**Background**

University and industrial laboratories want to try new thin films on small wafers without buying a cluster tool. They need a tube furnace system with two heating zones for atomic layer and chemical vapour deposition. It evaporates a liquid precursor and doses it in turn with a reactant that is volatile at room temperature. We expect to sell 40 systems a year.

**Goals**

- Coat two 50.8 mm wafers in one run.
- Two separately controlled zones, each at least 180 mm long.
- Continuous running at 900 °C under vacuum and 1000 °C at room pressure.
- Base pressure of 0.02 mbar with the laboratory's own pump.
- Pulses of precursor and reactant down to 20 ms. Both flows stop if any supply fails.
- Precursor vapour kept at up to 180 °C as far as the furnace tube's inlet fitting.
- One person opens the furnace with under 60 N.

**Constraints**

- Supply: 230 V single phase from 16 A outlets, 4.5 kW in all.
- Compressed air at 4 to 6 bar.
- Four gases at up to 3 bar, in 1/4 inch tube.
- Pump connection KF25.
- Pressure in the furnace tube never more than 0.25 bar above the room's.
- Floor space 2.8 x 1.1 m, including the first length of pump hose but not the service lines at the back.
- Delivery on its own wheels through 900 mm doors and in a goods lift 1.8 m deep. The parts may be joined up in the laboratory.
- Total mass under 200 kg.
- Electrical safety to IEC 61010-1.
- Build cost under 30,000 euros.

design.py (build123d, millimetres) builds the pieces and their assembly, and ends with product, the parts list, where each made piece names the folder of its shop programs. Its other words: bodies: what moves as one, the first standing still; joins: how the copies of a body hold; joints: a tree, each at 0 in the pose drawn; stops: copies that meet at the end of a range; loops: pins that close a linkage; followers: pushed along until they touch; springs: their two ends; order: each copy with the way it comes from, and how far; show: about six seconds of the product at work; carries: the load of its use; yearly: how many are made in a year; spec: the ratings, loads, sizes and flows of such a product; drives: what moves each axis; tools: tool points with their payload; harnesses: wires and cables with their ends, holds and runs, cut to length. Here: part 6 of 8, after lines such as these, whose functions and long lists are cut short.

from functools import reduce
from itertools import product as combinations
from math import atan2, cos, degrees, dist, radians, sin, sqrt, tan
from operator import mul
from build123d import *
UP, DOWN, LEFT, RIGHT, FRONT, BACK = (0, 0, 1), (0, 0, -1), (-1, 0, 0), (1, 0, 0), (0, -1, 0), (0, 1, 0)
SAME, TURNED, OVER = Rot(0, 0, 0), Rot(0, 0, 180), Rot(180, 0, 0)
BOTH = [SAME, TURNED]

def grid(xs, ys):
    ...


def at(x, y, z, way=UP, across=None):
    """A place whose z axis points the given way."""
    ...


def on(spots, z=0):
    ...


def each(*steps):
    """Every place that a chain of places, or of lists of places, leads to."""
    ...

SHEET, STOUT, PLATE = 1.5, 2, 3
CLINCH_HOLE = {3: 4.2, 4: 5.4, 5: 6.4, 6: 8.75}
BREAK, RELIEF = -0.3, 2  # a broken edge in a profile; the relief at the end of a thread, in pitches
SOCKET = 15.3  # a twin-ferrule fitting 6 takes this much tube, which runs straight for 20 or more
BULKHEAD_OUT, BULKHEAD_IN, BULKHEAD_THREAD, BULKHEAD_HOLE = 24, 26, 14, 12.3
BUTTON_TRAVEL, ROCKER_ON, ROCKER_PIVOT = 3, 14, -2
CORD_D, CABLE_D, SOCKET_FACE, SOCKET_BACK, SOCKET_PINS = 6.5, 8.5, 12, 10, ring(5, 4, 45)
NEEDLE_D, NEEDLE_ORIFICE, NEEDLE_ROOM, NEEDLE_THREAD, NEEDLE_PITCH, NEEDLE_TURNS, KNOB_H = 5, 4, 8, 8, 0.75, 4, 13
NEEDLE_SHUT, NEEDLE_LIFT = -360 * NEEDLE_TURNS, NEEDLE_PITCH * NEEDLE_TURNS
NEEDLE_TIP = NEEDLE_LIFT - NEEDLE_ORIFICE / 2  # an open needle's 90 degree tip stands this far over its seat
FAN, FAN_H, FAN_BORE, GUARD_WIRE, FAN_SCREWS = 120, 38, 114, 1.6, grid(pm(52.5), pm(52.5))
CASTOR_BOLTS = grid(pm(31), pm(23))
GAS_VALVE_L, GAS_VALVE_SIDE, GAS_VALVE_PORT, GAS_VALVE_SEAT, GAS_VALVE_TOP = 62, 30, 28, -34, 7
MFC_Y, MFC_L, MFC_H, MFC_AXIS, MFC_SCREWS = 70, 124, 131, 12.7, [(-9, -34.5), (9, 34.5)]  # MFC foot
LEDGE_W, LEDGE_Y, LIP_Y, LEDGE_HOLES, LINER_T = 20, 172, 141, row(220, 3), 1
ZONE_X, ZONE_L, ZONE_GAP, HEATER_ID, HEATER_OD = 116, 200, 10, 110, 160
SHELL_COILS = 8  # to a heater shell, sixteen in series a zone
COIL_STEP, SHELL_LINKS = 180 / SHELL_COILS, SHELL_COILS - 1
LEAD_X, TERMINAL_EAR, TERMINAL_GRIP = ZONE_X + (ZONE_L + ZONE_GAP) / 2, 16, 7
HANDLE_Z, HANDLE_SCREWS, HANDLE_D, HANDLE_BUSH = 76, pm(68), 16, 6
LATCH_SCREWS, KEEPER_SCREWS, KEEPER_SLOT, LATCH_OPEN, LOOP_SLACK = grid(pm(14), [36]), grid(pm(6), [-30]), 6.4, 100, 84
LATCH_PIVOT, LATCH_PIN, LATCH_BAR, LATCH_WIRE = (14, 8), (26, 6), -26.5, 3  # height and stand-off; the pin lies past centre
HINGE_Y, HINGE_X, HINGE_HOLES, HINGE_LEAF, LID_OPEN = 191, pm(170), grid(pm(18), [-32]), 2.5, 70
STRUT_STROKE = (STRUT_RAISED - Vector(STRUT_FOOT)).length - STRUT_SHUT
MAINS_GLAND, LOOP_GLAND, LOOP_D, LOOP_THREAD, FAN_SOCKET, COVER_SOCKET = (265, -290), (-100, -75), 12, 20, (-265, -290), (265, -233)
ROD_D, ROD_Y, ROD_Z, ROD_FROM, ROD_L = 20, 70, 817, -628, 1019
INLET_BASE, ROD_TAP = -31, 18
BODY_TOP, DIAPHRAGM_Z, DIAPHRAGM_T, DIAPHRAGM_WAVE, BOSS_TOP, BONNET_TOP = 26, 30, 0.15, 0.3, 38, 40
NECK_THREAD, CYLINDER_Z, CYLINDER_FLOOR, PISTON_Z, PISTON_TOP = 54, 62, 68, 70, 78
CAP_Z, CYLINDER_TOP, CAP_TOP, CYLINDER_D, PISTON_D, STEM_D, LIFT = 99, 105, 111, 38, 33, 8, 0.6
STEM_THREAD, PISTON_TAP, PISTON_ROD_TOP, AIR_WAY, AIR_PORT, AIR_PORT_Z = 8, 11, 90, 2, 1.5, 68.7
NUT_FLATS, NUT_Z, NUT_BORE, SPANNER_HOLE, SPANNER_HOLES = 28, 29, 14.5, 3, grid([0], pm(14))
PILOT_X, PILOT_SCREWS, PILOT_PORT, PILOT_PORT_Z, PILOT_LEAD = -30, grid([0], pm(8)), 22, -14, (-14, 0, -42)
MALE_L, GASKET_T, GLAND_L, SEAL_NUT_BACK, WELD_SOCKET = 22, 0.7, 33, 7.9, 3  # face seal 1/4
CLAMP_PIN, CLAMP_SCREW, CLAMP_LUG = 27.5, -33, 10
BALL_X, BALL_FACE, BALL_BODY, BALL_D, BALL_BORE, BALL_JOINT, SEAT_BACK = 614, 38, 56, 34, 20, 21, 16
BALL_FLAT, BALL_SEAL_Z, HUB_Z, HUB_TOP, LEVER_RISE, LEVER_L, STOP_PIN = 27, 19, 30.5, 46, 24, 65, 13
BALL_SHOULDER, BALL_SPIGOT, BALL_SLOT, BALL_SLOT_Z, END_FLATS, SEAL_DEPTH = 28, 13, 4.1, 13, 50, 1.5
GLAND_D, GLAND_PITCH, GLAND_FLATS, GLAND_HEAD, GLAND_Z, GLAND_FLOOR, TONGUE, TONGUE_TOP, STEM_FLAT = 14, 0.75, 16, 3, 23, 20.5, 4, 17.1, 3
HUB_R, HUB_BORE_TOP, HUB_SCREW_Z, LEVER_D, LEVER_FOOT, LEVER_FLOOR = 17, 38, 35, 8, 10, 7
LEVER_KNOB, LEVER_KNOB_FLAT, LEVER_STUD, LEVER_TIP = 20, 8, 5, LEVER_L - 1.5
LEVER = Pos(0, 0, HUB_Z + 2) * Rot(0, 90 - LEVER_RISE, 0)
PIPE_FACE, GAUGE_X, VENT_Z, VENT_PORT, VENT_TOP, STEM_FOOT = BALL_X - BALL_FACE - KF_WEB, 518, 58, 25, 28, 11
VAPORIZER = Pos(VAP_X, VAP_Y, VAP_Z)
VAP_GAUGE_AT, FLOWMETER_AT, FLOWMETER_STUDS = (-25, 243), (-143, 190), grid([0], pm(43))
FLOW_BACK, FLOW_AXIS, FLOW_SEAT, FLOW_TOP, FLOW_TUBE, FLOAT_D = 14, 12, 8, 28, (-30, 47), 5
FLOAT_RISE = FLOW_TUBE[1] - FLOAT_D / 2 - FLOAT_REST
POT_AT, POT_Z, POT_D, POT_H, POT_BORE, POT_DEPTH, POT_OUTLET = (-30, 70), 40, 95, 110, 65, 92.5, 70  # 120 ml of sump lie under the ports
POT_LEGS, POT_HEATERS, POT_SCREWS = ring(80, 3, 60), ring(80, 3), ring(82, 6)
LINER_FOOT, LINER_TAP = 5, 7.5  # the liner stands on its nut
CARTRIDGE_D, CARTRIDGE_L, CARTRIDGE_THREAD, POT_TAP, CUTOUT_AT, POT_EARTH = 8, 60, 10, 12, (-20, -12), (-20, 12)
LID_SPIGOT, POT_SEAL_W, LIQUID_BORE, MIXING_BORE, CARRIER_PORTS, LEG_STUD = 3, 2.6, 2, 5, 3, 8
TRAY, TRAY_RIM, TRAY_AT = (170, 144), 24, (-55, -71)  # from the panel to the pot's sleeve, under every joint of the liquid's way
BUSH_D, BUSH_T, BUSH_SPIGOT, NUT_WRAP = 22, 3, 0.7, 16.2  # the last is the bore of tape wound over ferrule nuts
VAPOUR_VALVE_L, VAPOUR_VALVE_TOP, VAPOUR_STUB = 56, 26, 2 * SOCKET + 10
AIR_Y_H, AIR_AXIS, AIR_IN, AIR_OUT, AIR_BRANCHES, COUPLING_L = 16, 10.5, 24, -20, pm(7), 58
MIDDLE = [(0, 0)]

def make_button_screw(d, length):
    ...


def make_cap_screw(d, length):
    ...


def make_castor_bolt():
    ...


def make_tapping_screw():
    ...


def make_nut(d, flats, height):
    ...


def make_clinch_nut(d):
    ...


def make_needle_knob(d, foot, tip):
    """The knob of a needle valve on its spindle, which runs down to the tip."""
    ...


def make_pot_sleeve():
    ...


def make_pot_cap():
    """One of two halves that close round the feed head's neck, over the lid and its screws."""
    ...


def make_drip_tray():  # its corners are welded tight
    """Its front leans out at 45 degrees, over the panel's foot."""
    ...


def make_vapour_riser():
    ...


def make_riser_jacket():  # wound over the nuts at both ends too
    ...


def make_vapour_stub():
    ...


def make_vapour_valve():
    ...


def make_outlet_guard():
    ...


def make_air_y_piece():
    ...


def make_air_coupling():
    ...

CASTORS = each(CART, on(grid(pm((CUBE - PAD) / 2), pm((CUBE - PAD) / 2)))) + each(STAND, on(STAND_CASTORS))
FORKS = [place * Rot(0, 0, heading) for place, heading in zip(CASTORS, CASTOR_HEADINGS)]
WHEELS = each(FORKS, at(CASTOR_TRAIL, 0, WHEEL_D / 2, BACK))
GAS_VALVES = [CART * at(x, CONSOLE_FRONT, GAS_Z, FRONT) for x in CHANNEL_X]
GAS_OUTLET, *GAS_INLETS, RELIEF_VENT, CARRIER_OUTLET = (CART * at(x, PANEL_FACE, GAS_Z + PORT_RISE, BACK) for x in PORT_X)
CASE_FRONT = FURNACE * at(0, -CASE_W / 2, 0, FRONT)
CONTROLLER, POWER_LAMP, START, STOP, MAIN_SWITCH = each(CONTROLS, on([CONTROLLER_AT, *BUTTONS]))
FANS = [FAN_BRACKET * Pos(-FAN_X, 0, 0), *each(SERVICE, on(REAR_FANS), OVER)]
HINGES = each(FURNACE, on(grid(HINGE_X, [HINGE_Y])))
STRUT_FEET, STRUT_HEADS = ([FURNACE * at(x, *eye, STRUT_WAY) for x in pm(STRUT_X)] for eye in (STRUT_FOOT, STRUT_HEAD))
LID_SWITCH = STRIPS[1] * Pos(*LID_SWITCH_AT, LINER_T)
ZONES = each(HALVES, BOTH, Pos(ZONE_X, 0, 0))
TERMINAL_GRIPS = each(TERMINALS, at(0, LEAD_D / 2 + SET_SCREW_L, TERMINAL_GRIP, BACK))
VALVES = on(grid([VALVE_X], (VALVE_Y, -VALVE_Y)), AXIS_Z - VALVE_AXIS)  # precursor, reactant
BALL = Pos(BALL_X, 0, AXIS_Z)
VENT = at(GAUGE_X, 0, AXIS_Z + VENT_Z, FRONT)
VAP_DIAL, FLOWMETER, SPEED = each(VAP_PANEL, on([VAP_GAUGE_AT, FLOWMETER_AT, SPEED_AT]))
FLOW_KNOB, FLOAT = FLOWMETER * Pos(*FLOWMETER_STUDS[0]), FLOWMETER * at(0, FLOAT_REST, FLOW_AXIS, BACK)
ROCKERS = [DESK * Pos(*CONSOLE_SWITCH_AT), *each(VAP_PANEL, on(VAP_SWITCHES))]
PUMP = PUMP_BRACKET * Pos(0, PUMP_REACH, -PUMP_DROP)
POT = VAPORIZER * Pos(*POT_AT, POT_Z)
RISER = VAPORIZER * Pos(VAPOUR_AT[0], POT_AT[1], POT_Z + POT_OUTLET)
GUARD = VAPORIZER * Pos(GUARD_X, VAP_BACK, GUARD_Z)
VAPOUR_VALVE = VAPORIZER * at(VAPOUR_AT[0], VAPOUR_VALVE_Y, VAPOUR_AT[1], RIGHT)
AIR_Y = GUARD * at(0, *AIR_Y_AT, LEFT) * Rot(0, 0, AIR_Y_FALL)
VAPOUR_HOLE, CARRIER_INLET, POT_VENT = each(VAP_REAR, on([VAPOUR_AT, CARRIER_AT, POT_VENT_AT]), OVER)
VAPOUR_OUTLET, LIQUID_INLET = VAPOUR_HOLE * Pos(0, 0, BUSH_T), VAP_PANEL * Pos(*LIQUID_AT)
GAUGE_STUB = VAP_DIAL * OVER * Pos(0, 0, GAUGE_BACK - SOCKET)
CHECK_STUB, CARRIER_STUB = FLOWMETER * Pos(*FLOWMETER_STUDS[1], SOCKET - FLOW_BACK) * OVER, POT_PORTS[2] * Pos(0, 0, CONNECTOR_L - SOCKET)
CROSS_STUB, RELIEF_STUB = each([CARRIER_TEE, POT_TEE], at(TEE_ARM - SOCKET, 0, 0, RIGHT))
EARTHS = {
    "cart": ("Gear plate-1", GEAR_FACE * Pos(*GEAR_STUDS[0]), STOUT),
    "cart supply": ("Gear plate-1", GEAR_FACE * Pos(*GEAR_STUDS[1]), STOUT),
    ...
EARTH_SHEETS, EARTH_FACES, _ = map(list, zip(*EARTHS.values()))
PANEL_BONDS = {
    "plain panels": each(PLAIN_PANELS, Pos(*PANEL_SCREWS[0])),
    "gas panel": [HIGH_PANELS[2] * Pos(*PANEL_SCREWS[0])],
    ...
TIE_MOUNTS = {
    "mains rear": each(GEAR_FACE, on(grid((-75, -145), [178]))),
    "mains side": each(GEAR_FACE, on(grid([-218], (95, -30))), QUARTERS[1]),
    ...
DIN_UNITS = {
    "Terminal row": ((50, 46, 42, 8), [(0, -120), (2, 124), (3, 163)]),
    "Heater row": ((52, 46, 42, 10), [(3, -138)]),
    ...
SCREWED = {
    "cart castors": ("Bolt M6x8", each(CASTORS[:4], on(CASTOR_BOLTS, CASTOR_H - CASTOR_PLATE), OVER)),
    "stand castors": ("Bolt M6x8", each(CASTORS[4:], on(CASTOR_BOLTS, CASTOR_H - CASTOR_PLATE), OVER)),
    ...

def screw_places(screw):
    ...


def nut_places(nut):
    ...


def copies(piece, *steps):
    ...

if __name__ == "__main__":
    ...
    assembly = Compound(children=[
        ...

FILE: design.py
        POT * Pos(0, 0, SHEET - POT_Z) * make_pot_sleeve(),  # Pot sleeve-1
        *copies(make_pot_cap(), POT, Pos(0, 0, POT_H), BOTH),  # Pot cap
        VAPORIZER * Pos(*TRAY_AT, SHEET) * make_drip_tray(),  # Drip tray-1
        RISER * make_vapour_riser(),  # Vapour riser-1
        RISER * make_riser_jacket(),  # Riser jacket-1
        *copies(make_vapour_stub(), [VAPOUR_OUTLET * Pos(0, 0, BULKHEAD_OUT - SOCKET), GAUGE_STUB, CHECK_STUB, CROSS_STUB, CARRIER_STUB, RELIEF_STUB]),  # Vapour stub
        VAPOUR_VALVE * make_vapour_valve(),  # Vapour valve-1
        VAPOUR_VALVE * make_needle_knob(22, 30, NEEDLE_TIP),  # Vapour valve knob-1
        GUARD * make_outlet_guard(),  # Outlet guard-1
        AIR_Y * make_air_y_piece(),  # Air Y piece-1
        AIR_Y * at(AIR_IN, 0, AIR_AXIS, RIGHT) * make_air_coupling(),  # Air coupling-1

        *copies(make_nut(12, 16, 3), [GAS_OUTLET, *GAS_INLETS, VAPOUR_HOLE * Pos(0, 0, -BUSH_T), CARRIER_INLET, LIQUID_INLET], Pos(0, 0, -SHEET), OVER),  # Panel nut
        *copies(make_nut(12, 16, 3), [*GAS_VALVES, LID_SWITCH, SPEED, *each(FLOWMETER, on(FLOWMETER_STUDS, -SHEET), OVER)]),  # Panel nut
        *copies(make_nut(12, 16, 3), [RELIEF_VENT, POT_VENT, CARRIER_OUTLET], Pos(0, 0, -SHEET), OVER),  # Panel nut
        *copies(make_castor_bolt(), screw_places("Bolt M6x8")),  # Bolt M6x8
        *copies(make_button_screw(3, 6), screw_places("Screw M3x6")),  # Screw M3x6
        *copies(make_button_screw(4, 8), screw_places("Screw M4x8")),  # Screw M4x8
        *copies(make_button_screw(4, 12), screw_places("Screw M4x12")),  # Screw M4x12
        *copies(make_button_screw(4, 30), screw_places("Screw M4x30")),  # Screw M4x30
        *copies(make_button_screw(5, 10), screw_places("Screw M5x10")),  # Screw M5x10
        *copies(make_button_screw(5, 16), screw_places("Screw M5x16")),  # Screw M5x16
        *copies(make_button_screw(6, 12), screw_places("Screw M6x12")),  # Screw M6x12
        *copies(make_cap_screw(3, 20), screw_places("Cap screw M3x20")),  # Cap screw M3x20
        *copies(make_cap_screw(5, 16), screw_places("Cap screw M5x16")),  # Cap screw M5x16
        *copies(make_cap_screw(5, 20), screw_places("Cap screw M5x20")),  # Cap screw M5x20
        *copies(make_cap_screw(6, 20), screw_places("Cap screw M6x20")),  # Cap screw M6x20
        *copies(make_cap_screw(6, 30), screw_places("Cap screw M6x30")),  # Cap screw M6x30
        *copies(make_tapping_screw(), screw_places("Tapping screw")),  # Tapping screw
        *copies(make_nut(6, 10, 5.2), nut_places("Nut M6")),  # Nut M6
        *copies(make_clinch_nut(3), nut_places("Clinch nut M3")),  # Clinch nut M3
        *copies(make_clinch_nut(4), nut_places("Clinch nut M4")),  # Clinch nut M4
        *copies(make_clinch_nut(5), nut_places("Clinch nut M5")),  # Clinch nut M5
        *copies(make_clinch_nut(6), nut_places("Clinch nut M6")),  # Clinch nut M6
    ])


# ---------------------------------------------------------------- Pieces

BEIGE, BLUE, SLATE, PALE = "#a6a08a paint", "#528cc4 paint", "#566470 paint", "#a3b1c0 paint"
STEEL, MILD, S304, S316, ALLOY = "steel DC01", "mild steel S235", "stainless steel 304", "stainless steel 316L", "aluminium 6061-T6"
BRIGHT, ZINC, BLACK, GREY, RED, WHITE = "stainless steel", "zinc steel", "black plastic", "#8d949a plastic", "#b5262a plastic", "white plastic"


def made(material, finish, *pieces, **more):
    return {piece: {"folder": piece.lower().replace(" ", "_"), "material": material, "finish": finish, **more} for piece in pieces}


def bought(name, material, grams, finishes, **more):
    """A bought unit: the mass and finish of each of its parts. Threads are the first part's."""
    masses = grams if isinstance(grams, tuple) else [grams]
    return {
        piece: {"bought": name, "material": material, "finish": finish, "grams": masses[k], **({} if k else more)}
        for k, (piece, finish) in enumerate(finishes.items())
    }


def thread(male, d, pitch, start, end, spots=MIDDLE, place=SAME):
    return [{"male": male, "d": d, "pitch": pitch, "from": point(place, x, y, start), "to": point(place, x, y, end)} for x, y in spots]


def needle_valve(name, material, grams, finishes, top, spots=MIDDLE, threads=()):
    """A bought valve whose spindle runs in a fine thread at the top of its bonnet."""
    body, spindle, *_ = finishes
    parts = bought(name, material, grams, finishes)
    parts[body]["threads"] = [*threads, *thread(FEMALE, NEEDLE_D, NEEDLE_PITCH, top, top - NEEDLE_THREAD, spots)]
    parts[spindle]["threads"] = thread(MALE, NEEDLE_D, NEEDLE_PITCH, top - NEEDLE_THREAD + NEEDLE_LIFT, top + NEEDLE_LIFT)
    return parts


def point(place, x=0, y=0, z=0):
    return [round(v, 3) for v in (place * Pos(x, y, z)).position]


def way_of(place, local=UP):
    return [round(v, 6) for v in (place * Pos(local)).position - place.position]


MALE, FEMALE = True, False
PIECES = {
    **made(STEEL, BEIGE, "Stand leg", "Stand shelf", "Stand rib", "Pad web", "Cart panel", "Gas panel", "Power panel", "Cart top", "Cart rib", "Bottle strap"),
    **made(STEEL, BEIGE, "Case wall", "Case back", "Case floor", "Lid wall", "Lid back", "Ledge", "Service cover", "Fan bracket"),
    **made(STEEL, BEIGE, "Post base", "Inlet gusset", "Outlet saddle", "Valve arm", "Vaporizer chassis", "Vaporizer hood", "Outlet guard"),
    **made(STEEL, BLUE, "Stand top", "Cart floor", "Gas deck", "Console", "Left cheek", "Right cheek", "Top cover"),
    **made(STEEL, SLATE, "Vaporizer panel"),
    **made(MILD, BLUE, "Frame rail", "Frame bar", "Panel batten", "Console batten", "Top batten"),
    **made(MILD, BLUE, "Cart castor pad", folder="castor_pad"),
    **made(MILD, BEIGE, "Stand castor pad", folder="castor_pad"),
    **made(MILD, BEIGE, "Strut pin", "Outlet upright", "Post", "Flange cradle"),
    **made("galvanised steel DX51D", ZINC, "Controller bridge", "Gear plate", "Heat shield", "Shield leg", "Pump bracket", "Loom post", "Loom bar"),
    **made("aluminium 5052-H32", SLATE, "Control plate", "Control bezel"),
    **made("aluminium 5052-H32", PALE, "Vaporizer bezel"),
    **made(ALLOY, BLUE, "Collar"),
    **made(ALLOY, "aluminium", "Rail spacer"),
    **made(ALLOY, "black anodised aluminium", "Feed cooler"),
    **made(ALLOY, "#2850a8 anodised", "Air cylinder", threads=thread(FEMALE, 14, 1, NECK_THREAD, CYLINDER_Z - RELIEF) + thread(FEMALE, 35, 1, CYLINDER_TOP, CAP_Z)),
    **made(ALLOY, "aluminium", "Air piston", threads=thread(FEMALE, 5, 0.8, PISTON_Z, PISTON_Z + STEM_THREAD + 1.4)),
    **made(ALLOY, "aluminium", "Cylinder cap", threads=thread(MALE, 35, 1, CAP_Z, CYLINDER_TOP - RELIEF) + thread(FEMALE, 5, 0.8, CAP_TOP, CAP_Z)),
    **made(ALLOY, "black anodised aluminium", "Lever hub", threads=thread(FEMALE, LEVER_D, 1, HUB_R + 1, LEVER_FOOT - 1.5, place=LEVER)),
    **made(S304, BRIGHT, "Chamber shell", "Air gap strip", "Inlet flange", "Outlet flange", "Clamp ring", "Spacer ring", "Outlet pipe", "Pilot bracket", "Valve ball", "Ball stem", "Loading hook", "Drip tray"),
    **made(S304, BRIGHT, "Ball valve body", threads=thread(FEMALE, 38, 1, BALL_JOINT - SEAL_DEPTH, BALL_SPIGOT, place=at(0, 0, 0, RIGHT)) + thread(FEMALE, GLAND_D, GLAND_PITCH, BALL_FLAT, GLAND_Z)),
    **made(S304, BRIGHT, "Ball valve end", threads=thread(MALE, 38, 1, BALL_SPIGOT, BALL_JOINT - RELIEF)),
    **made(S304, BRIGHT, "Stem gland", threads=thread(MALE, GLAND_D, GLAND_PITCH, GLAND_Z, BALL_FLAT - GLAND_PITCH * RELIEF)),
    **made(S304, BRIGHT, "Pot leg", threads=thread(MALE, 5, 0.8, POT_Z - SHEET + LEG_STUD, POT_Z - SHEET + 0.8 * RELIEF) + thread(FEMALE, 4, 0.7, 0, POT_TAP - 2)),
    **made("alloy steel 42CrMo4", "blackened steel", "Valve lever", threads=thread(MALE, LEVER_D, 1, LEVER_FOOT, LEVER_FOOT + 12) + thread(MALE, LEVER_STUD, 0.8, LEVER_TIP, LEVER_L - LEVER_KNOB_FLAT + 0.8 * RELIEF)),
    **made(S316, BRIGHT, "Channel tube", "Outlet tube", "Outlet stub", "Relief tube", "Link tube", "Tank tube", "Tank shell", "Tank end", "Inlet manifold", "Feed tube"),
    **made(S316, BRIGHT, "Inlet tube", "Carrier tube", "Vapour line", "Gauge stem", "Flash cone", "Vapour riser", "Vapour stub"),
    **made(S316, BRIGHT, "Pot lid", threads=thread(FEMALE, GLAND_D, GLAND_PITCH, -LID_SPIGOT, LINER_FOOT + 1.5)),
    **made(S316, BRIGHT, "Liner nut", threads=thread(MALE, GLAND_D, GLAND_PITCH, -LINER_FOOT, LID_SPIGOT - GLAND_PITCH * RELIEF)),
    **made(S316, BRIGHT, "Vaporizer pot", threads=thread(FEMALE, 5, 0.8, 0, POT_TAP - 2, POT_LEGS)),
    **made(S316, BRIGHT, "Pulse valve body", set=True, threads=thread(MALE, 24, 1, BOSS_TOP, BODY_TOP + RELIEF)),
    **made("stainless steel 316", BRIGHT, "Bonnet nut", threads=thread(FEMALE, 24, 1, NUT_Z, BONNET_TOP - RELIEF)),
    **made("stainless steel 17-4PH", BRIGHT, "Bonnet", threads=thread(MALE, 14, 1, CYLINDER_Z, NECK_THREAD)),
    **made("stainless steel 316", BRIGHT, "Pulse valve stem", threads=thread(MALE, 5, 0.8, PISTON_Z + STEM_THREAD, PISTON_Z + 0.8 * RELIEF)),
    **made("spring steel", "spring steel", "Closing spring"),
    **made("ceramic fibre board", "#e9e9e4 plastic", "Chamber block", "Heater shell", "Collar insert", "Tube plug", "Pot sleeve", "Pot cap"),
    **made("kanthal FeCrAl", "steel", "Heating coil", "Coil link", "Coil lead", "Plug eye"),
    **made("quartz glass", "clear", "Quartz tube", "Wafer boat"),
    **made("PTFE", WHITE, "Tube cushion", "Ball seat"),
    **made("PFA", WHITE, "Pulse valve seat", "Feed liner"),
    **made("PEEK", "#b9a98c plastic", "Valve pad", "Thermal bush"),
    **made("phenolic laminate", "#5a4030 plastic", "Handle bush"),
    **made("FR4", "green plastic", "Driver board"),
    **bought("swivel castor 70 with total brake, 60 kg", "steel", (170, 210, 90), {"Castor plate": ZINC, "Castor fork": ZINC, "Castor wheel": "#33282c plastic"}),
    **bought("grommet 32 x 24", "rubber EPDM", 5, {"Grommet": "black rubber"}),
    **bought("touch screen 7 inch 24 V 10 W", "ABS", (560, 50), {"Touch screen": "#7f8b99 plastic", "Screen glass": "#eef5f8 plastic"}),
    **bought("panel pressure gauge 60, -1 to 5 bar", S304, (150, 8, 0.3, 9), {"Tank gauge": "#e8ebee paint", "Tank gauge dial": "#c3d2e6 paint", "Tank gauge pointer": "black paint", "Tank gauge window": "clear"}),
    **bought("panel pressure gauge 50, -1 to 1.5 bar", S304, (115, 5, 0.3, 6), {"Vaporizer gauge": "chrome", "Vaporizer gauge dial": "#d5dfee paint", "Vaporizer gauge pointer": "black paint", "Vaporizer gauge window": "clear"}),
    **bought("lit rocker switch 2-pole 250 V 16 A", "PA6", (11, 3), {"Rocker switch": BLACK, "Rocker": RED}),
    **needle_valve("angle needle valve 6, panel mount", S316, (115, 12), {"Gas valve": BRIGHT, "Gas valve knob": "#8a222c plastic"}, GAS_VALVE_TOP, threads=thread(MALE, 12, 1, GAS_VALVE_TOP, -SHEET)),
    **bought("mass flow controller 100 to 500 sccm 24 V 5 W", S316, 900, {"Flow controller": "aluminium"}, threads=thread(FEMALE, 4, 0.7, 0, 8, MFC_SCREWS)),
    **bought("check valve 6, 0.07 bar", S316, 75, {"Check valve": BRIGHT}),
    **bought("poppet check valve 6, 0.07 bar, FFKM seal for 260 C", S316, 75, {"Pot check valve": BRIGHT}),
    **bought("vacuum-proof pressure switch 24 V, opens at 0.1 bar, tube 6", S316, 90, {"Pressure switch": BRIGHT}),
    **bought("weld connector 6 with ferrules", S316, 20, {"Tube connector": BRIGHT}),
    **bought("blanking plug 6", S316, 8, {"Drain plug": BRIGHT}),
    **bought("bulkhead reducing union 1/4 to 6 with ferrules", S316, 40, {"Gas inlet": BRIGHT}, threads=thread(MALE, 12, 1, -BULKHEAD_THREAD, 0)),
    **bought("bulkhead union 6 with ferrules", S316, 40, {"Bulkhead union": BRIGHT}, threads=thread(MALE, 12, 1, -BULKHEAD_THREAD, 0)),
    **bought("three-way corner union 6 with ferrules", S316, 60, {"Union tee": BRIGHT}),
    **bought("run tee 6 with ferrules", S316, 60, {"Relief tee": BRIGHT}),
    **bought("in-line relief valve 6, set to 0.2 bar", S316, 95, {"Relief valve": BRIGHT}),
    **bought("in-line relief valve 6, set to 0.2 bar, FFKM seal for 260 C", S316, 95, {"Pot relief valve": BRIGHT}),
    **bought("back-pressure injection valve 1.4 bar, FFKM seal, with capillary quill 1.6 x 0.25 in an angled stem 6", S316, 58, {"Injection valve": BRIGHT}),
    **bought("press-in orifice insert 4.6 with collar, bore 0.3", S316, 1.3, {"Purge restrictor": BRIGHT}),
    **bought("hose union 6 with ferrules and knurled nuts", S316, 28, {"Tube union": BRIGHT}),
    **bought("precursor cylinder 200 ml with valve", S316, 520, {"Reactant bottle": BRIGHT}),
    **bought("hex key 4", "steel", 16, {"Hex key": ZINC}),
    **bought("top-hat rail 35 x 7.5 x 300", "steel", 105, {"DIN rail": ZINC}),
    **bought("top-hat rail 35 x 7.5 x 380", "steel", 135, {"Long DIN rail": ZINC}),
    **bought("self-adhesive cable tie mount 19 x 19", "PA6", 1, {"Tie mount": WHITE}),
    **bought("P-clip 7", S304, 4, {"Wire clip": BRIGHT}),
    **bought("P-clip 3.2", S304, 3, {"Lead clip": BRIGHT}),
    **bought("toothed lock washer DIN 6798 A 4.3", "spring steel", 0.2, {"Toothed washer": ZINC}),
    **bought("cable gland M20x1.5 for 6 to 12", "PA6", 9, {"Loop gland": BLACK}, threads=thread(MALE, LOOP_THREAD, 1.5, -8, 0)),
    **bought("lock nut M20x1.5", "PA6", 2, {"Loop gland nut": BLACK}, threads=thread(FEMALE, LOOP_THREAD, 1.5, 0, 5)),
    **bought("ceramic thermal cut-out 280 C, 250 V 10 A, with M4 stud and leads", "ceramic steatite", 8, {"Thermal cut-out": WHITE}, threads=thread(MALE, 4, 0.7, 6, 0)),
    **bought("row of 10 rail terminals 2.5 mm2 with plug-in bridges", "PA6", 85, {"Distribution row": GREY}),
    **bought("circuit breaker 2-pole 230 V 6 A", "PA6", 220, {"Circuit breaker": WHITE}),
    **bought("circuit breaker 2-pole 230 V 16 A", "PA6", 220, {"Heater breaker": WHITE}),
    **bought("rail power supply 230 V to 24 V 60 W", "PC", 330, {"Power supply": GREY}),
    **bought("row of 8 rail terminals 4 mm2 with plug-in bridges, two of them earth", "PA6", 90, {"Terminal row": GREY}),
    **bought("row of 10 lever-clamp rail terminals 2.5 mm2 with two bridge shafts, 1 and 2 earth", "PA6", 90, {"Heater row": GREY}),
    **bought("PLC 24 V 8 W, 12 inputs, 8 transistor outputs", "PC", 370, {"PLC": "#4a5158 plastic"}),
    **bought("analogue module 24 V 3 W, 6 inputs, 4 outputs", "PC", 190, {"Analogue module": "#4a5158 plastic"}),
    **bought("contactor 25 A with auxiliary contact and two-wire clamps, coil 230 V", "PA6", 360, {"Contactor": GREY}),
    **bought("temperature limit relay 230 V 3 W, two type K inputs on a plug", "PC", 170, {"Limit relay": GREY}),
    **bought("solid-state relay 230 V 20 A on heat sink", "aluminium", 280, {"Solid-state relay": BLACK}),
    **bought("lock nut M16x1.5", "PA6", 2, {"Gland nut": BLACK}, threads=thread(FEMALE, 16, 1.5, 0, 5)),
    **bought("levelling foot 66, M8 x 55", "steel", (36, 70), {"Foot stud": ZINC, "Levelling foot": BLACK}, threads=thread(MALE, 8, 1.25, 85, 29)),
    **bought("weld nut DIN 929 M8", "steel", 6, {"Weld nut": BEIGE}, threads=thread(FEMALE, 8, 1.25, 0, 6.5)),
    **bought("two-loop program controller 96 x 96, 230 V 8 W, two type K inputs on a plug", "PC", (400, 6), {"Furnace controller": "#87918e plastic", "Furnace display": "#2b2c2c plastic"}),
    **bought("temperature controller 48 x 48, 230 V 5 W", "PC", (150, 1.5), {"Heat controller": "#78858a plastic", "Heat display": "#2b2c30 plastic"}),
    **bought("pilot lamp 22, 230 V 1 W", "PC", 20, {"Lamp": RED}, threads=thread(MALE, 22, 1.5, -18, 0)),
    **bought("push button 22 green, normally open, 230 V 6 A", "PA6", (35, 5), {"Start switch": BLACK, "Start button": "#2f8a58 plastic"}, threads=thread(MALE, 22, 1.5, -18, 0)),
    **bought("push button 22 red, normally closed, 230 V 6 A", "PA6", (35, 5), {"Stop switch": BLACK, "Stop button": RED}, threads=thread(MALE, 22, 1.5, -18, 0)),
    **bought("rotary switch 22, 2-pole 230 V 20 A", "PA6", (55, 8), {"Main switch": BLACK, "Main switch knob": BLACK}, threads=thread(MALE, 22, 1.5, -18, 0)),
    **bought("ring nut M22x1.5", "PA6", 3, {"Ring nut": BLACK}, threads=thread(FEMALE, 22, 1.5, 0, 7)),
    **bought("panel nut M12x1", S304, 3, {"Panel nut": BRIGHT}, threads=thread(FEMALE, 12, 1, 0, 3)),
    **bought("snap-in recessed grip 104 x 42", "PA6", 25, {"Side grip": "#d9dddd plastic"}),
    **bought("bar handle 16 x 158", "aluminium", 95, {"Lid handle": "aluminium"}, threads=thread(FEMALE, 5, 0.8, 0, 12, grid(HANDLE_SCREWS, [0]))),
    **bought("over-centre latch with loop", S304, (19, 16, 8), {"Latch base": "chrome", "Latch lever": "chrome", "Latch loop": "chrome"}),
    **bought("latch keeper with slots", S304, 12, {"Latch keeper": "chrome"}),
    **bought("butt hinge 60 x 84", S304, (72, 62), {"Case hinge leaf": BRIGHT, "Lid hinge leaf": BRIGHT}),
    **bought("gas strut 120 N, 315 long, stroke 120, damped, seals for 120 C", "steel", (110, 45), {"Gas strut tube": "black paint", "Gas strut rod": "chrome"}),
    **bought("plunger interlock switch 230 V 5 A", "PBT-GF30", (22, 3), {"Lid switch": BLACK, "Lid switch plunger": BRIGHT}, threads=thread(MALE, 12, 1, 5, -LINER_T)),
    **bought("fan 120 x 38, motor 230 V 18 W", "aluminium", (330, 150), {"Fan frame": "black paint", "Fan rotor": BLACK}, threads=thread(FEMALE, 4, 0.7, 0, 4, FAN_SCREWS) + thread(FEMALE, 4, 0.7, FAN_H, FAN_H - 4, FAN_SCREWS)),
    **bought("wire fan guard 120", "steel", 30, {"Fan guard": "chrome"}),
    **bought("ceramic lead-through screw terminal 400 V 25 A", "ceramic steatite", 18, {"Lead terminal": WHITE}, threads=thread(FEMALE, 4, 0.7, 9, 1, place=at(0, 0, TERMINAL_GRIP, BACK))),
    **bought("thermocouple type K in alumina sheath 6 x 84, with terminal head", "ceramic Al2O3", 35, {"Thermocouple": WHITE}),
    **bought("silicon wafer 50.8", "crystal silicon", 1.3, {"Wafer": "chrome"}, prop=True),
    **bought("hardened chromed shaft 20 x 1019, one end tapped M6", "steel", 2510, {"Rail rod": "chrome"}, threads=thread(FEMALE, 6, 1, ROD_L, ROD_L - ROD_TAP)),
    **bought("shaft support clamp SK20", "aluminium", 70, {"Rod support": "aluminium"}),
    **bought("domed valve diaphragm 20, cobalt alloy", "nickel alloy C-22", (0.3, 0.1), {"Diaphragm": BRIGHT, "Diaphragm rim": BRIGHT}, flexible=True),
    **bought("pilot solenoid valve 3/2, 24 V 2.5 W, coil and FKM seals for 100 C", "PBT-GF30", 60, {"Pilot valve": "#1d2233 plastic"}, threads=thread(FEMALE, 3, 0.5, 0, -6, PILOT_SCREWS)),
    **bought("push-in elbow M5 to 4, FKM seal for 150 C", "brass", 6, {"Air elbow": "chrome"}, threads=thread(MALE, 5, 0.8, -6, 0)),
    **bought("two-part silicone heater jacket 230 V 55 W with earth braid, limit thermostat 200 C and thermal fuse", "silicone", (32, 28), dict.fromkeys(("Valve jacket", "Valve jacket front"), "#b8503f plastic")),
    **bought("insulated heating tape 230 V 80 W with earth braid, limit thermostat 200 C and thermal fuse", "silicone", 105, {"Feed jacket": "#e4e4e0 plastic"}),
    **bought("insulated heating tape 230 V 30 W with thermal fuse", "silicone", 35, {"Riser jacket": "#cfccc0 plastic"}),
    **bought("insulated heating tape 230 V 135 W with earth braid, Pt100 probe and thermal fuse", "silicone", 135, {"Line jacket": "#cfccc0 plastic"}),
    **bought("face seal 1/4 male weld end", S316, 20, {"Face seal male": BRIGHT}, threads=thread(MALE, 14.29, 1.411, MALE_L - 4.8, MALE_L - 15.7)),
    **bought("face seal 1/4 gasket", "nickel alloy 200", 0.5, {"Face seal gasket": BRIGHT}),
    **bought("face seal 1/4 gland with tube end 6", S316, 9, {"Face seal gland": BRIGHT}),
    **bought("face seal 1/4 female nut", S316, 27, {"Face seal nut": BRIGHT}, threads=thread(FEMALE, 14.29, 1.411, -12.7, 0)),
    **needle_valve("gauge valve 10 with vent needle", S316, (150, 38), {"Vent valve": BRIGHT, "Vent handle": BRIGHT}, VENT_TOP),
    **bought("Pirani and diaphragm vacuum gauge 24 V 2.5 W, tube 10", S316, (190, 40, 30), {"Vacuum gauge": "aluminium", "Gauge head": "#333c63 plastic", "Gauge nut": "brass"}),
    **bought("D-sub 9 plug with hood", "ABS", 20, {"Gauge plug": "#93a0ad plastic"}),
    **bought("ball knob DIN 319 E 20 with M5 steel insert", "bakelite", 7, {"Lever knob": BLACK}, threads=thread(FEMALE, LEVER_STUD, 0.8, -LEVER_KNOB_FLAT, 0)),
    **bought("KF25 centring ring", S304, 7, {"Centring ring": BRIGHT}),
    **bought("KF25 hinged clamp", "aluminium", (26, 26), {"Rear clamp jaw": "aluminium", "Front clamp jaw": "aluminium"}, threads=thread(FEMALE, 5, 0.8, 1, CLAMP_LUG, place=at(0, CLAMP_SCREW, 0, RIGHT))),
    **bought("wing screw DIN 316 M5 x 20", S304, 10, {"Wing screw": BRIGHT}, threads=thread(MALE, 5, 0.8, 0, -2 * CLAMP_LUG)),
    **bought("KF25 corrugated hose 850", S304, 480, {"Vacuum hose": BRIGHT}),
    **bought("screw-on rubber foot 26 x 13 with steel washer", "rubber", 8, {"Rubber foot": "black rubber"}),
    **needle_valve(
        "float flowmeter 20 to 200 ml/min with needle valve", "acrylic", (95, 15, 0.2), {"Flowmeter": "clear", "Flowmeter knob": "#c5c47c plastic", "Flowmeter float": BLACK},
        FLOW_TOP, FLOWMETER_STUDS[:1], thread(MALE, 12, 1, -FLOW_BACK, 0, FLOWMETER_STUDS),
    ),
    **bought("stepper speed control 24 V 1 A with potentiometer and isolated run and enable inputs", "ABS", (30, 5), {"Speed control": BLACK, "Speed knob": BLACK}, threads=thread(MALE, 12, 1, 4, -SHEET)),
    **bought("peristaltic pump with stepper gear motor 24 V 5 W, 20 microlitres a turn, 0.002 to 2 ml/min at up to 2 bar, ferrule ports 6 and 1.6", "PA6", (190, 14), {"Metering pump": GREY, "Pump rotor": WHITE}),
    **bought("screw-in cartridge heater 8 x 60, 230 V 150 W", S304, 25, {"Cartridge heater": BRIGHT}, threads=thread(MALE, 10, 1, 7, 0)),
    **bought("screw-in thermocouple type K, M6", S304, 6, {"Pot probe": BRIGHT}, threads=thread(MALE, 6, 1, 8, 0)),
    **needle_valve("needle valve 6 for 300 C", S316, (115, 12), {"Vapour valve": BRIGHT, "Vapour valve knob": BLACK}, VAPOUR_VALVE_TOP),
    **bought("push-in Y piece G1/8 to 2 x 6", "PBT-GF30", 12, {"Air Y piece": BLACK}, threads=thread(FEMALE, 9.73, 0.907, AIR_IN, 14, place=at(0, 0, AIR_AXIS, RIGHT))),
    **bought("quick air coupling G1/8 to hose 10", "brass", 75, {"Air coupling": "brass"}, threads=thread(MALE, 9.73, 0.907, -8, 0)),
    **bought("panel socket M12 A-coded, 4 poles, 60 V 4 A", "brass", 18, {"Signal socket": "chrome"}, threads=thread(MALE, 16, 1.5, -SOCKET_BACK, 0)),
    **bought("panel socket M12 S-coded, 4 poles, 630 V 12 A", "brass", 20, {"Power socket": "chrome"}, threads=thread(MALE, 16, 1.5, -SOCKET_BACK, 0)),
    **bought("panel plug M12 S-coded, 4 poles, 630 V 12 A", "brass", 18, {"Power plug": "chrome"}, threads=thread(MALE, 16, 1.5, -SOCKET_BACK, 0)),
    "Cable gland": {"bought": "GLAND M16"},
    "Cord gland": {"bought": "GLAND M16"},
    "Earth stud": {"bought": "STUD M4x16"},
    "Standoff": {"bought": "STANDOFF M3x8"},
    "E-clip": {"bought": "DIN6799 6"},
    **bought("hardened dowel pin 5 x 14", "steel", 2, {"Stop pin": "steel"}),
    "Clamp pin": {"bought": "ISO2338 3x14"},
    "Set screw": {"bought": "ISO4026 M4x10"},
    "Tube O-ring": {"bought": "ORING 79x5", "material": "silicone", "finish": RED},
    "Piston O-ring": {"bought": "ORING 29.5x2", "material": "rubber FKM"},
    "Stem O-ring": {"bought": "ORING 5.5x1.5", "material": "rubber FKM"},
    "KF O-ring": {"bought": "ORING 28x5", "material": "rubber FKM"},
    "Seat O-ring": {"bought": "ORING 26x2", "material": "rubber FKM"},
    "Body O-ring": {"bought": "ORING 36.5x2", "material": "rubber FKM"},
    "Pot O-ring": {"bought": "ORING 65x2", "material": "rubber FFKM"},
    "Bolt M6x8": {"bought": "ISO4017 M6x8"},
    "Tapping screw": {"bought": "TAPPING 4.2x9.5"},
    **{f"Screw {size}": {"bought": f"ISO7380 {size}", "finish": BRIGHT} for size in ("M3x6", "M4x8", "M4x12", "M4x30", "M5x10", "M5x16", "M6x12")},
    **{f"Cap screw {size}": {"bought": f"ISO4762 {size}", "finish": BRIGHT} for size in ("M3x20", "M5x16", "M5x20", "M6x20", "M6x30")},
    **{f"Nut M{d}": {"bought": f"ISO4032 M{d}"} for d in (4, 6, 8)},
    **{f"Clinch nut M{d}": {"bought": f"CLINCH M{d}"} for d in CLINCH_HOLE},
}


# ---------------------------------------------------------------- Names of copies


def named(piece, first=1, last=None):
    return [f"{piece}-{k}" for k in range(first, (last or first) + 1)]


def copy_of(number, *pieces):
    return [f"{piece}-{number}" for piece in pieces]


def fasteners(use, column):
    """The screws (column 0) or nuts (column 2) of a screwed joint."""
    kind, before = SCREWED[use][column], list(SCREWED.values())[: list(SCREWED).index(use)]
    first = 1 + sum(len(joint[1]) for joint in before if joint[column : column + 1] == (kind,))
    return named(kind, first, first + len(SCREWED[use][1]) - 1)


def hardware(*uses):
    return [name for use in uses for column in (0, 2) if column < len(SCREWED[use]) for name in fasteners(use, column)]


def mounts(*rows):
    numbered = enumerate((name for name, places in TIE_MOUNTS.items() for _ in places), 1)
    return [f"Tie mount-{k}" for k, name in numbered if name in rows]


def earth_point(earth):
    k = list(EARTHS).index(earth) + 1
    return [*copy_of(k, "Earth stud", "Toothed washer"), *named("Nut M4", 2 * k - 1, 2 * k)]


def bond_washers(use):
    numbered = enumerate((name for name, places in PANEL_BONDS.items() for _ in places), len(EARTHS) + 1)
    return [f"Toothed washer-{k}" for k, name in numbered if name == use]


def on_rail(*rails):
    return [f"{unit}-{k}" for unit, (_, places) in DIN_UNITS.items() for k, (rail, *_) in enumerate(places, 1) if rail in rails]


# ---------------------------------------------------------------- What moves

BODIES, JOINTS = {"frame": []}, []


def joint(name, kind, parts, place, axis=UP, parent="frame", **more):
    BODIES[name] = parts
    JOINTS.append({"name": name, "type": kind, "on": parent, "moves": name, "at": point(place), "axis": way_of(place, axis), **more})


def chamber_half(half):
    """The copies that make up the lower (0) or upper (1) half of the chamber."""
    counts = {
        "Chamber shell": 1, "Chamber block": 1, "Air gap strip": 2, "Heater shell": 2, "Heating coil": 2 * SHELL_COILS, "Coil link": 2 * SHELL_LINKS, "Coil lead": 4,
        "Lead terminal": 4, "Set screw": 4, "Thermocouple": 2, "Wire clip": 3, "Lead clip": 2, "Collar": 2, "Collar insert": 2,
    }
    return {piece: named(piece, half * count + 1, (half + 1) * count) for piece, count in counts.items()}


LID = [
    *copy_of(1, "Lid wall", "Lid back", "Top cover", "Lid handle", "Latch base", "Fan bracket", "Fan frame", "Fan guard"),
    *named("Ledge", 3, 6), *named("Handle bush", 1, 2), *named("Lid hinge leaf", 1, 2), *named("Strut pin", 3, 4), *named("E-clip", 3, 4), *copy_of(2, "Loop gland", "Loop gland nut"),
    *earth_point("lid"), *earth_point("lid top"), *earth_point("top cover"),
    *(name for names in chamber_half(1).values() for name in names),
    *hardware("fan bracket", "collar fan", "fan guard", "lid collars", "lid strips", "lid terminals", "lid clips", "top cover", "cover earth", "lid hinges", "handle", "latch"),
]
UNLATCHED = {"latch": LATCH_OPEN, "latch loop": LATCH_OPEN}
joint("lid", "hinge", LID, HINGES[0], LEFT, range=[0, LID_OPEN], after=UNLATCHED, holds_by=copy_of(1, "Gas strut tube", "Gas strut rod"))
joint("latch", "hinge", ["Latch lever-1"], CASE_FRONT * Pos(0, *LATCH_PIVOT), RIGHT, "lid", range=[0, LATCH_OPEN], holds_by=copy_of(1, "Latch base", "Latch lever"))
joint("latch loop", "hinge", ["Latch loop-1"], CASE_FRONT * Pos(0, *LATCH_PIN), LEFT, "latch", slack=True)
for k, (foot, head) in enumerate(zip(STRUT_FEET, STRUT_HEADS), 1):
    joint(f"strut {k}", "hinge", [f"Gas strut rod-{k}"], foot, LEFT, range=[-1, 18])
    joint(f"strut tube {k}", "slide", [f"Gas strut tube-{k}"], head, DOWN, f"strut {k}", range=[0, round(STRUT_STROKE, 2)])
joint("lid switch", "slide", ["Lid switch plunger-1"], LID_SWITCH, range=[0, 3], after={**UNLATCHED, "lid": LID_OPEN}, holds_by=copy_of(1, "Lid switch", "Lid switch plunger"))
for k, valve in enumerate(VALVES, 1):
    joint(f"pulse {k}", "slide", [*copy_of(k, "Pulse valve stem", "Air piston", "Piston O-ring"), *named("Stem O-ring", 2 * k - 1, 2 * k)], valve * Pos(0, 0, PISTON_Z), range=[0, LIFT])
    joint(f"diaphragm {k}", "slide", [f"Diaphragm-{k}"], valve * Pos(0, 0, DIAPHRAGM_Z), range=[0, LIFT])  # the dome springs up after the stem
joint("vacuum valve", "hinge", [*copy_of(1, "Valve ball", "Ball stem", "Lever hub", "Valve lever", "Lever knob"), "Set screw-9", "Stem O-ring-5"], BALL, range=[0, 90], holds_by=["Ball seat-1", "Valve ball-1"])
NEEDLES = [
    *((f"gas valve {k}", *copy_of(k, "Gas valve", "Gas valve knob"), place) for k, place in enumerate(GAS_VALVES, 1)),
    ("vapour valve", "Vapour valve-1", "Vapour valve knob-1", VAPOUR_VALVE),
    ("carrier valve", "Flowmeter-1", "Flowmeter knob-1", FLOW_KNOB),
]

for name, body, knob, place in NEEDLES:
    joint(name, "screw", [knob], place, pitch=NEEDLE_PITCH, range=[NEEDLE_SHUT, 0], holds_by=[body, knob])
joint("vent valve", "screw", ["Vent handle-1"], VENT, pitch=NEEDLE_PITCH, range=[0, -NEEDLE_SHUT], holds_by=["Vent valve-1", "Vent handle-1"])
joint("float", "slide", ["Flowmeter float-1"], FLOAT, range=[0, FLOAT_RISE], holds_by="load")
joint("pump speed", "hinge", ["Speed knob-1"], SPEED, range=[0, 270], holds_by=["Speed control-1", "Speed knob-1"])
joint("main switch", "hinge", ["Main switch knob-1"], MAIN_SWITCH, DOWN, range=[0, 90], holds_by=["Main switch-1", "Main switch knob-1"])
joint("start", "slide", ["Start button-1"], START, DOWN, range=[0, BUTTON_TRAVEL], holds_by=["Start switch-1", "Start button-1"])
joint("stop", "slide", ["Stop button-1"], STOP, DOWN, range=[0, BUTTON_TRAVEL], holds_by=["Stop switch-1", "Stop button-1"])
for k, place in enumerate(ROCKERS, 1):
    joint(f"rocker {k}", "hinge", [f"Rocker-{k}"], place * Pos(0, 0, ROCKER_PIVOT), LEFT, range=[0, ROCKER_ON], holds_by=copy_of(k, "Rocker switch", "Rocker"))
joint("pump", "hinge", ["Pump rotor-1"], PUMP)
for k, place in enumerate(FANS, 1):
    joint(f"fan {k}", "hinge", [f"Fan rotor-{k}"], place, UP, "lid" if k == 1 else "frame")
for k, (castor, wheel) in enumerate(zip(CASTORS, WHEELS), 1):  # swivel and wheel hold while the pedal is down, which is drawn in one with the fork
    joint(f"castor {k}", "hinge", [f"Castor fork-{k}"], castor * Pos(0, 0, 83), holds_by=copy_of(k, "Castor plate", "Castor fork"))
    joint(f"wheel {k}", "hinge", [f"Castor wheel-{k}"], wheel, UP, f"castor {k}", holds_by=copy_of(k, "Castor fork", "Castor wheel"))

DRIVES = [
    *({"joint": f"pulse {k}", "by": copy_of(k, "Air cylinder", "Air piston"), "rated": 375, "peak": 450, "speed": 120, "brake": False} for k in (1, 2)),  # 755 mm2 at 5 and 6 bar
    *({"joint": f"fan {k}", "by": copy_of(k, "Fan frame", "Fan rotor"), "rated": 0.015, "peak": 0.02, "speed": 15600, "brake": False} for k in (1, 2, 3)),  # 4 W at the shaft
    {"joint": "pump", "by": ["Metering pump-1", "Pump rotor-1"], "rated": 0.15, "peak": 0.4, "speed": 600, "brake": False},
]


# ---------------------------------------------------------------- Joins


def joined(how, firsts, seconds):
    """Each of the first copies to its share of the second ones, in turn."""
    return [[name, seconds[k * len(seconds) // len(firsts)], how] for k, name in enumerate(firsts)]


def rolled(names):
    return names[1:] + names[:1]


LOW_RAILS, TOP_RAILS, UPRIGHTS, MID_RAILS = named("Frame rail", 1, 4), named("Frame rail", 5, 8), named("Frame bar", 1, 4), named("Frame bar", 5, 8)
LOW_BATTENS, HIGH_BATTENS = named("Panel batten", 1, 8), named("Console batten", 1, 2) + named("Panel batten", 9, 14)
BATTEN_POSTS = [post for pair in zip(UPRIGHTS, rolled(UPRIGHTS)) for post in pair]
GEAR_MOUNTS, CASE_MOUNTS = mounts("mains rear", "mains side", "signals", "gauge", "dosing", "pilots"), mounts("front", "side", "rear", "cord", "corner", "fans")
MOUNT_SHEETS = {
    "Gas deck-1": ("deck side", "deck"), "Vaporizer chassis-1": ("probe", "riser", "entry"), "Vaporizer panel-1": ("pump", "speed"),
    "Case wall-1": ["wall"], "Case back-1": ("lintel", "back"),
}
JOINS = [
    # Frames and cases: MIG and TIG seams, spot welds on laps
    *joined("weld", named("Stand castor pad", 1, 4), ["Stand shelf-1"]),
    *([f"Pad web-{k}", other, "weld"] for k, corner in enumerate((1, 3, 4, 2), 1) for other in (f"Stand castor pad-{corner}", "Stand shelf-1")),
    *joined("weld", named("Stand rib", 1, 6) + named("Cart rib", 1, 2), [*named("Stand shelf", 1, 2), "Stand top-1", "Cart top-1"]),
    *joined("weld", named("Cart castor pad", 1, 4), [LOW_RAILS[3], LOW_RAILS[1]]),
    *joined("weld", LOW_RAILS + TOP_RAILS, rolled(LOW_RAILS) + rolled(TOP_RAILS)),
    *joined("weld", UPRIGHTS * 2, LOW_RAILS + TOP_RAILS),
    *joined("weld", MID_RAILS * 2, UPRIGHTS + rolled(UPRIGHTS)),
    *joined("weld", LOW_RAILS + MID_RAILS, ["Cart floor-1", "Gas deck-1"]),
    *joined("weld", LOW_BATTENS + HIGH_BATTENS, BATTEN_POSTS * 2),
    *joined("weld", named("Top batten", 1, 2), TOP_RAILS[::2]),
    *joined("weld", ["Left cheek-1", "Right cheek-1"], ["Console-1"]),
    *joined("weld", ["Case back-1", "Case floor-1", "Ledge-2", "Strut pin-1", "Strut pin-2"], ["Case wall-1"]),
    *joined("weld", ["Case floor-1", "Ledge-1"], ["Case back-1"]),
    *joined("weld", named("Weld nut", 1, 4), ["Case floor-1"]),
    *joined("weld", ["Lid back-1", "Ledge-3", "Ledge-6", "Strut pin-3", "Strut pin-4"], ["Lid wall-1"]),
    *joined("weld", ["Ledge-4", "Ledge-5"], ["Lid back-1"]),
    ["Post-1", "Post base-1", "weld"],
    *joined("weld", named("Inlet gusset", 1, 2) * 2, ["Post-1", "Post base-1"]),
    ["Valve arm-1", "Flange cradle-1", "weld"],
    # Gas-tight TIG seams
    *joined("weld", named("Tank end", 1, 2) + named("Tube connector", 1, 6), ["Tank shell-1"]),
    ["Tube connector-7", "Vaporizer pot-1", "weld"],
    *joined("weld", named("Tube connector", 8, 11), copy_of(1, "Pot lid", "Inlet manifold")),
    *joined("weld", named("Face seal male", 1, 4), named("Pulse valve body", 1, 2)),
    *joined("weld", ["Face seal gland-1", "Face seal gland-3", "Feed tube-1"], ["Inlet manifold-1"]),
    *joined("weld", ["Face seal male-5", "Face seal gland-5", "Face seal gland-2", "Outlet pipe-1", "Gauge stem-1"], copy_of(1, "Inlet flange", "Feed tube", "Vapour line", "Outlet flange", "Outlet pipe")),
    # Heating elements: TIG-welded wire. The fibre's glue is refractory cement
    *([f"Coil link-{SHELL_LINKS * zone + k}", f"Heating coil-{SHELL_COILS * zone + k + side}", "weld"] for zone in range(4) for k in range(1, SHELL_COILS) for side in (0, 1)),
    *([f"Coil lead-{2 * zone + 1 + side}", f"Heating coil-{SHELL_COILS * zone + 1 + SHELL_LINKS * side}", "weld"] for zone in range(4) for side in (0, 1)),
    *joined("glue", named("Heater shell", 1, 4), named("Chamber block", 1, 2)),
    *joined("glue", named("Collar insert", 1, 4), named("Chamber block", 1, 2)),
    # Each crimp is a pair of ferrules, which the fitting's nut swages on the tube, and which can be undone
    *joined("crimp", named("Gas valve", 1, 5) * 2, ["Outlet tube-1", *named("Channel tube", 1, 4), "Tank tube-1", "Carrier tube-1", *named("Tank tube", 2, 4)]),
    *joined("crimp", named("Tube connector", 1, 5), [*named("Tank tube", 1, 4), "Drain plug-1"]),
    *joined("crimp", named("Flow controller", 1, 4) * 2, named("Channel tube", 1, 4) + named("Link tube", 1, 4)),
    *joined("crimp", named("Check valve", 1, 4) * 2, named("Link tube", 1, 4) + named("Inlet tube", 1, 4)),
    *joined("crimp", [*named("Bulkhead union", 1, 2), "Bulkhead union-7", *named("Gas inlet", 1, 4)], [*copy_of(1, "Outlet stub", "Vapour riser", "Carrier tube"), *named("Inlet tube", 1, 4)]),
    *joined("crimp", ["Relief tee-1"] * 3, copy_of(1, "Outlet tube", "Outlet stub", "Relief tube")),
    *joined("crimp", ["Relief valve-1", "Relief valve-1", "Bulkhead union-5", "Union tee-2"], ["Relief tube-1", "Inlet tube-5", "Inlet tube-5", "Pressure switch-1"]),
    *joined("crimp", ["Bulkhead union-1", "Union tee-1", "Bulkhead union-2", "Vapour valve-1"], ["Link tube-5", "Vapour stub-1"]),
    *joined("crimp", ["Vaporizer gauge-1", "Union tee-2", "Flowmeter-1", "Pot check valve-1"], named("Vapour stub", 2, 3)),
    *joined("crimp", ["Relief tee-2", "Relief tee-3", "Relief tee-3", "Tube connector-9", "Relief tee-2", "Pot relief valve-1"], named("Vapour stub", 4, 6)),
    ["Tube connector-8", "Injection valve-1", "crimp"],
    *joined("crimp", ["Tube connector-7", "Vapour valve-1", "Tube union-1", "Vent valve-1", "Vent valve-1"], ["Vapour riser-1", "Vapour line-1", "Face seal gland-4", "Gauge stem-1", "Vacuum gauge-1"]),
    # Pressed in
    *(join for use, joint in SCREWED.items() if len(joint) == 5 for join in joined("press", fasteners(use, 2), joint[4])),
    *joined("press", named("Standoff", 1, 4), ["Gear plate-1"]),
    *joined("press", named("Earth stud", 1, len(EARTHS)), EARTH_SHEETS),
    *joined("press", copy_of(1, "Feed liner", "Stop pin", "Flash cone", "Feed cooler"), copy_of(1, "Pot lid", "Ball valve body", "Vaporizer pot", "Pot lid")),
    *joined("press", named("Purge restrictor", 1, 2), named("Tube connector", 10, 11)),
    *joined("stake", named("Pulse valve body", 1, 2), named("Pulse valve seat", 1, 2)),
    ["Gauge plug-1", "Gauge head-1", "press"],  # plugged in, and held by the two jack screws in its hood
    # Clipped and clamped
    *joined("snap", ["Touch screen-1", "Rocker switch-1"], ["Console-1"]),
    *joined("snap", named("Heat controller", 1, 2) + named("Rocker switch", 2, 3), ["Vaporizer panel-1"]),
    ["Furnace controller-1", "Control plate-1", "snap"],
    *joined("snap", named("Side grip", 1, 2), ["Case wall-1"]),
    *([unit, rail, "snap"] for k, rail in enumerate([*named("DIN rail", 1, 3), "Long DIN rail-1"]) for unit in on_rail(k)),
    *joined("clamp", named("Rod support", 1, 8), named("Rail rod", 1, 2) * 4),
    *joined("clamp", named("Front clamp jaw", 1, 2) + named("Rear clamp jaw", 1, 2), copy_of(1, "Outlet pipe", "Ball valve end", "Ball valve body", "Vacuum hose")),
    # Stuck on
    ["Control bezel-1", "Control plate-1", "glue"],
    *joined("glue", GEAR_MOUNTS, ["Gear plate-1"]),
    *joined("glue", CASE_MOUNTS, ["Case floor-1"]),
    *(join for sheet, rows in MOUNT_SHEETS.items() for join in joined("glue", mounts(*rows), [sheet])),
    # Within bought units, which come screwed, crimped or bonded as their makers build them
    *joined("press", copy_of(1, "Gauge head", "Tank gauge dial", "Tank gauge pointer", "Vaporizer gauge dial", "Vaporizer gauge pointer"), copy_of(1, "Vacuum gauge", "Tank gauge", "Tank gauge dial", "Vaporizer gauge", "Vaporizer gauge dial")),
    *joined("press", copy_of(1, "Tank gauge window", "Vaporizer gauge window", "Gauge nut"), copy_of(1, "Tank gauge", "Vaporizer gauge", "Vacuum gauge")),
    *joined("press", named("Foot stud", 1, 4) + named("Clamp pin", 1, 2), named("Levelling foot", 1, 4) + named("Rear clamp jaw", 1, 2)),
    *joined("glue", ["Screen glass-1", "Furnace display-1", *named("Heat display", 1, 2)], ["Touch screen-1", "Furnace controller-1", *named("Heat controller", 1, 2)]),
    # Standing or lying loose
    *joined("linked", named("Plug eye", 1, 2), named("Tube plug", 1, 2)),
    *joined("rests", [*named("Levelling foot", 1, 4), "Loading hook-1"], ["Stand top-1"]),
    *joined("rests", [*named("Rubber foot", 1, 4), "Hex key-1"], ["Cart top-1"]),
    *joined("rests", [*named("Tube plug", 1, 2), "Wafer boat-1"], ["Quartz tube-1"]),
    *joined("rests", named("Wafer", 1, 2), ["Wafer boat-1"]),
    *joined("rests", ["Pot sleeve-1", "Drip tray-1", *named("Pot cap", 1, 2)], ["Vaporizer chassis-1", "Pot sleeve-1"]),
    ["Reactant bottle-1", "Bottle strap-1", "rests"],
    *joined("rests", copy_of(1, "Valve jacket", "Valve jacket front"), ["Valve arm-1"]),  # the halves are also strapped round their valve
]


# ---------------------------------------------------------------- Order of assembly


def put(what, way=None, travel=80, **more):
    return {"put": [what] if isinstance(what, str) else what, **({"from": way, "travel": travel} if way else {}), **more}


def group(name, *steps):
    return {"group": name, "steps": list(steps)}


def put_each(names, places, local=UP, travel=40, singly=False):
    """Copies that come along their places' axes; unless singly, those that come the same way share a step."""
    if singly:
        return [put(name, way_of(place, local), travel) for name, place in zip(names, places)]
    ways = {}
    for name, place in zip(names, places):
        ways.setdefault(tuple(way_of(place, local)), []).append(name)
    return [put(together, way, travel) for way, together in ways.items()]


def clinch(*uses):
    return [step for use in uses for step in put_each(fasteners(use, 2), SCREWED[use][1], DOWN, 10)]


def screw(*uses, travel=22, singly=False):
    steps = []
    for use in uses:
        kind, places, *nut = SCREWED[use]
        steps += put_each(bond_washers(use), PANEL_BONDS.get(use, []), UP, travel)
        steps += put_each(fasteners(use, 0), places, UP, 32 if kind.endswith("30") else travel, singly)
        if len(nut) == 2:  # loose nuts come up from below, round the rims
            steps += [put(name, path=[way_of(place, (0, 0, -100)), [0, 0, -60]]) for name, place in zip(fasteners(use, 2), places)]
    return steps


def castor_steps(first, use):
    """Four castors; each bolt comes in from its side of the fork."""
    steps = [put(copy_of(k, "Castor plate", "Castor fork", "Castor wheel"), DOWN) for k in range(first, first + 4)]
    for k, (bolt, place) in enumerate(zip(fasteners(use, 0), SCREWED[use][1])):
        fork = FORKS[first - 1 + k // len(CASTOR_BOLTS)]
        steps.append(put(bolt, path=[[0, 0, -8.2], way_of(fork, (0, 50 if (fork.inverse() * place).position.Y > 0 else -50, 0))]))
    return steps


def ribbed(name, sheet, ribs, *nuts):
    return group(name, put(sheet), *nuts, put(ribs, DOWN))


def shelf_nuts(k):
    own = slice(8 * k - 8, 8 * k)
    return put_each(fasteners("shelves", 2)[own], SCREWED["shelves"][1][own], DOWN, 10)


def entry_steps(entries, *nuts):
    return [put(entries, BACK, 20), put([f"Gland nut-{k}" for k in nuts], FRONT, 28)]


def earth_steps(*earths):
    """Each stud is pressed in from behind its sheet; washer and nuts follow from the front."""
    return [put(name, way_of(EARTHS[earth][1], UP if k else DOWN), 20) for earth in earths for k, name in enumerate(earth_point(earth))]


def chamber_steps(half):
    parts, inward, outward = chamber_half(half), (UP, DOWN)[half], (DOWN, UP)[half]
    heaters = []
    for zone in (2 * half, 2 * half + 1):
        links, out = named("Coil link", SHELL_LINKS * zone + 1, SHELL_LINKS * (zone + 1)), way_of(ZONES[zone], RIGHT)
        heaters += [
            group(
                f"heater {zone + 1}",
                put(f"Heater shell-{zone + 1}"),
                put(named("Heating coil", SHELL_COILS * zone + 1, SHELL_COILS * (zone + 1)), out, ZONE_L),
                put(links[::2], way_of(ZONES[zone], LEFT), 30),
                put([*links[1::2], *named("Coil lead", 2 * zone + 1, 2 * zone + 2)], out, 30),
            ),
            put(f"@heater {zone + 1}", inward, 160),
        ]
    return group(
        f"chamber {half + 1}",
        put(parts["Chamber shell"]), put(parts["Chamber block"], inward, 140), *heaters,
        put(parts["Lead terminal"] + parts["Thermocouple"] + parts["Wire clip"] + parts["Lead clip"], outward, 100),
        *screw(*(f"{('case', 'lid')[half]} {use}" for use in ("terminals", "clips"))),
        *put_each(parts["Set screw"], TERMINAL_GRIPS[4 * half :], UP, 15),
    )


def flange_steps(k, way, flange):
    return [
        put(f"Clamp ring-{k}", way), put(f"Tube O-ring-{2 * k}", way), put(f"Spacer ring-{k}", way), put(f"Tube O-ring-{2 * k - 1}", way),
        put(f"Tube cushion-{k}", way), put(flange, way),
    ]


def kf_clamp_steps(k):  # the clamp comes hinged, and is swung shut round the flanges
    return [put(f"Rear clamp jaw-{k}", BACK), put(f"Front clamp jaw-{k}", FRONT), put(f"Clamp pin-{k}", (LEFT, RIGHT)[k - 1], 18), put(f"Wing screw-{k}", FRONT)]
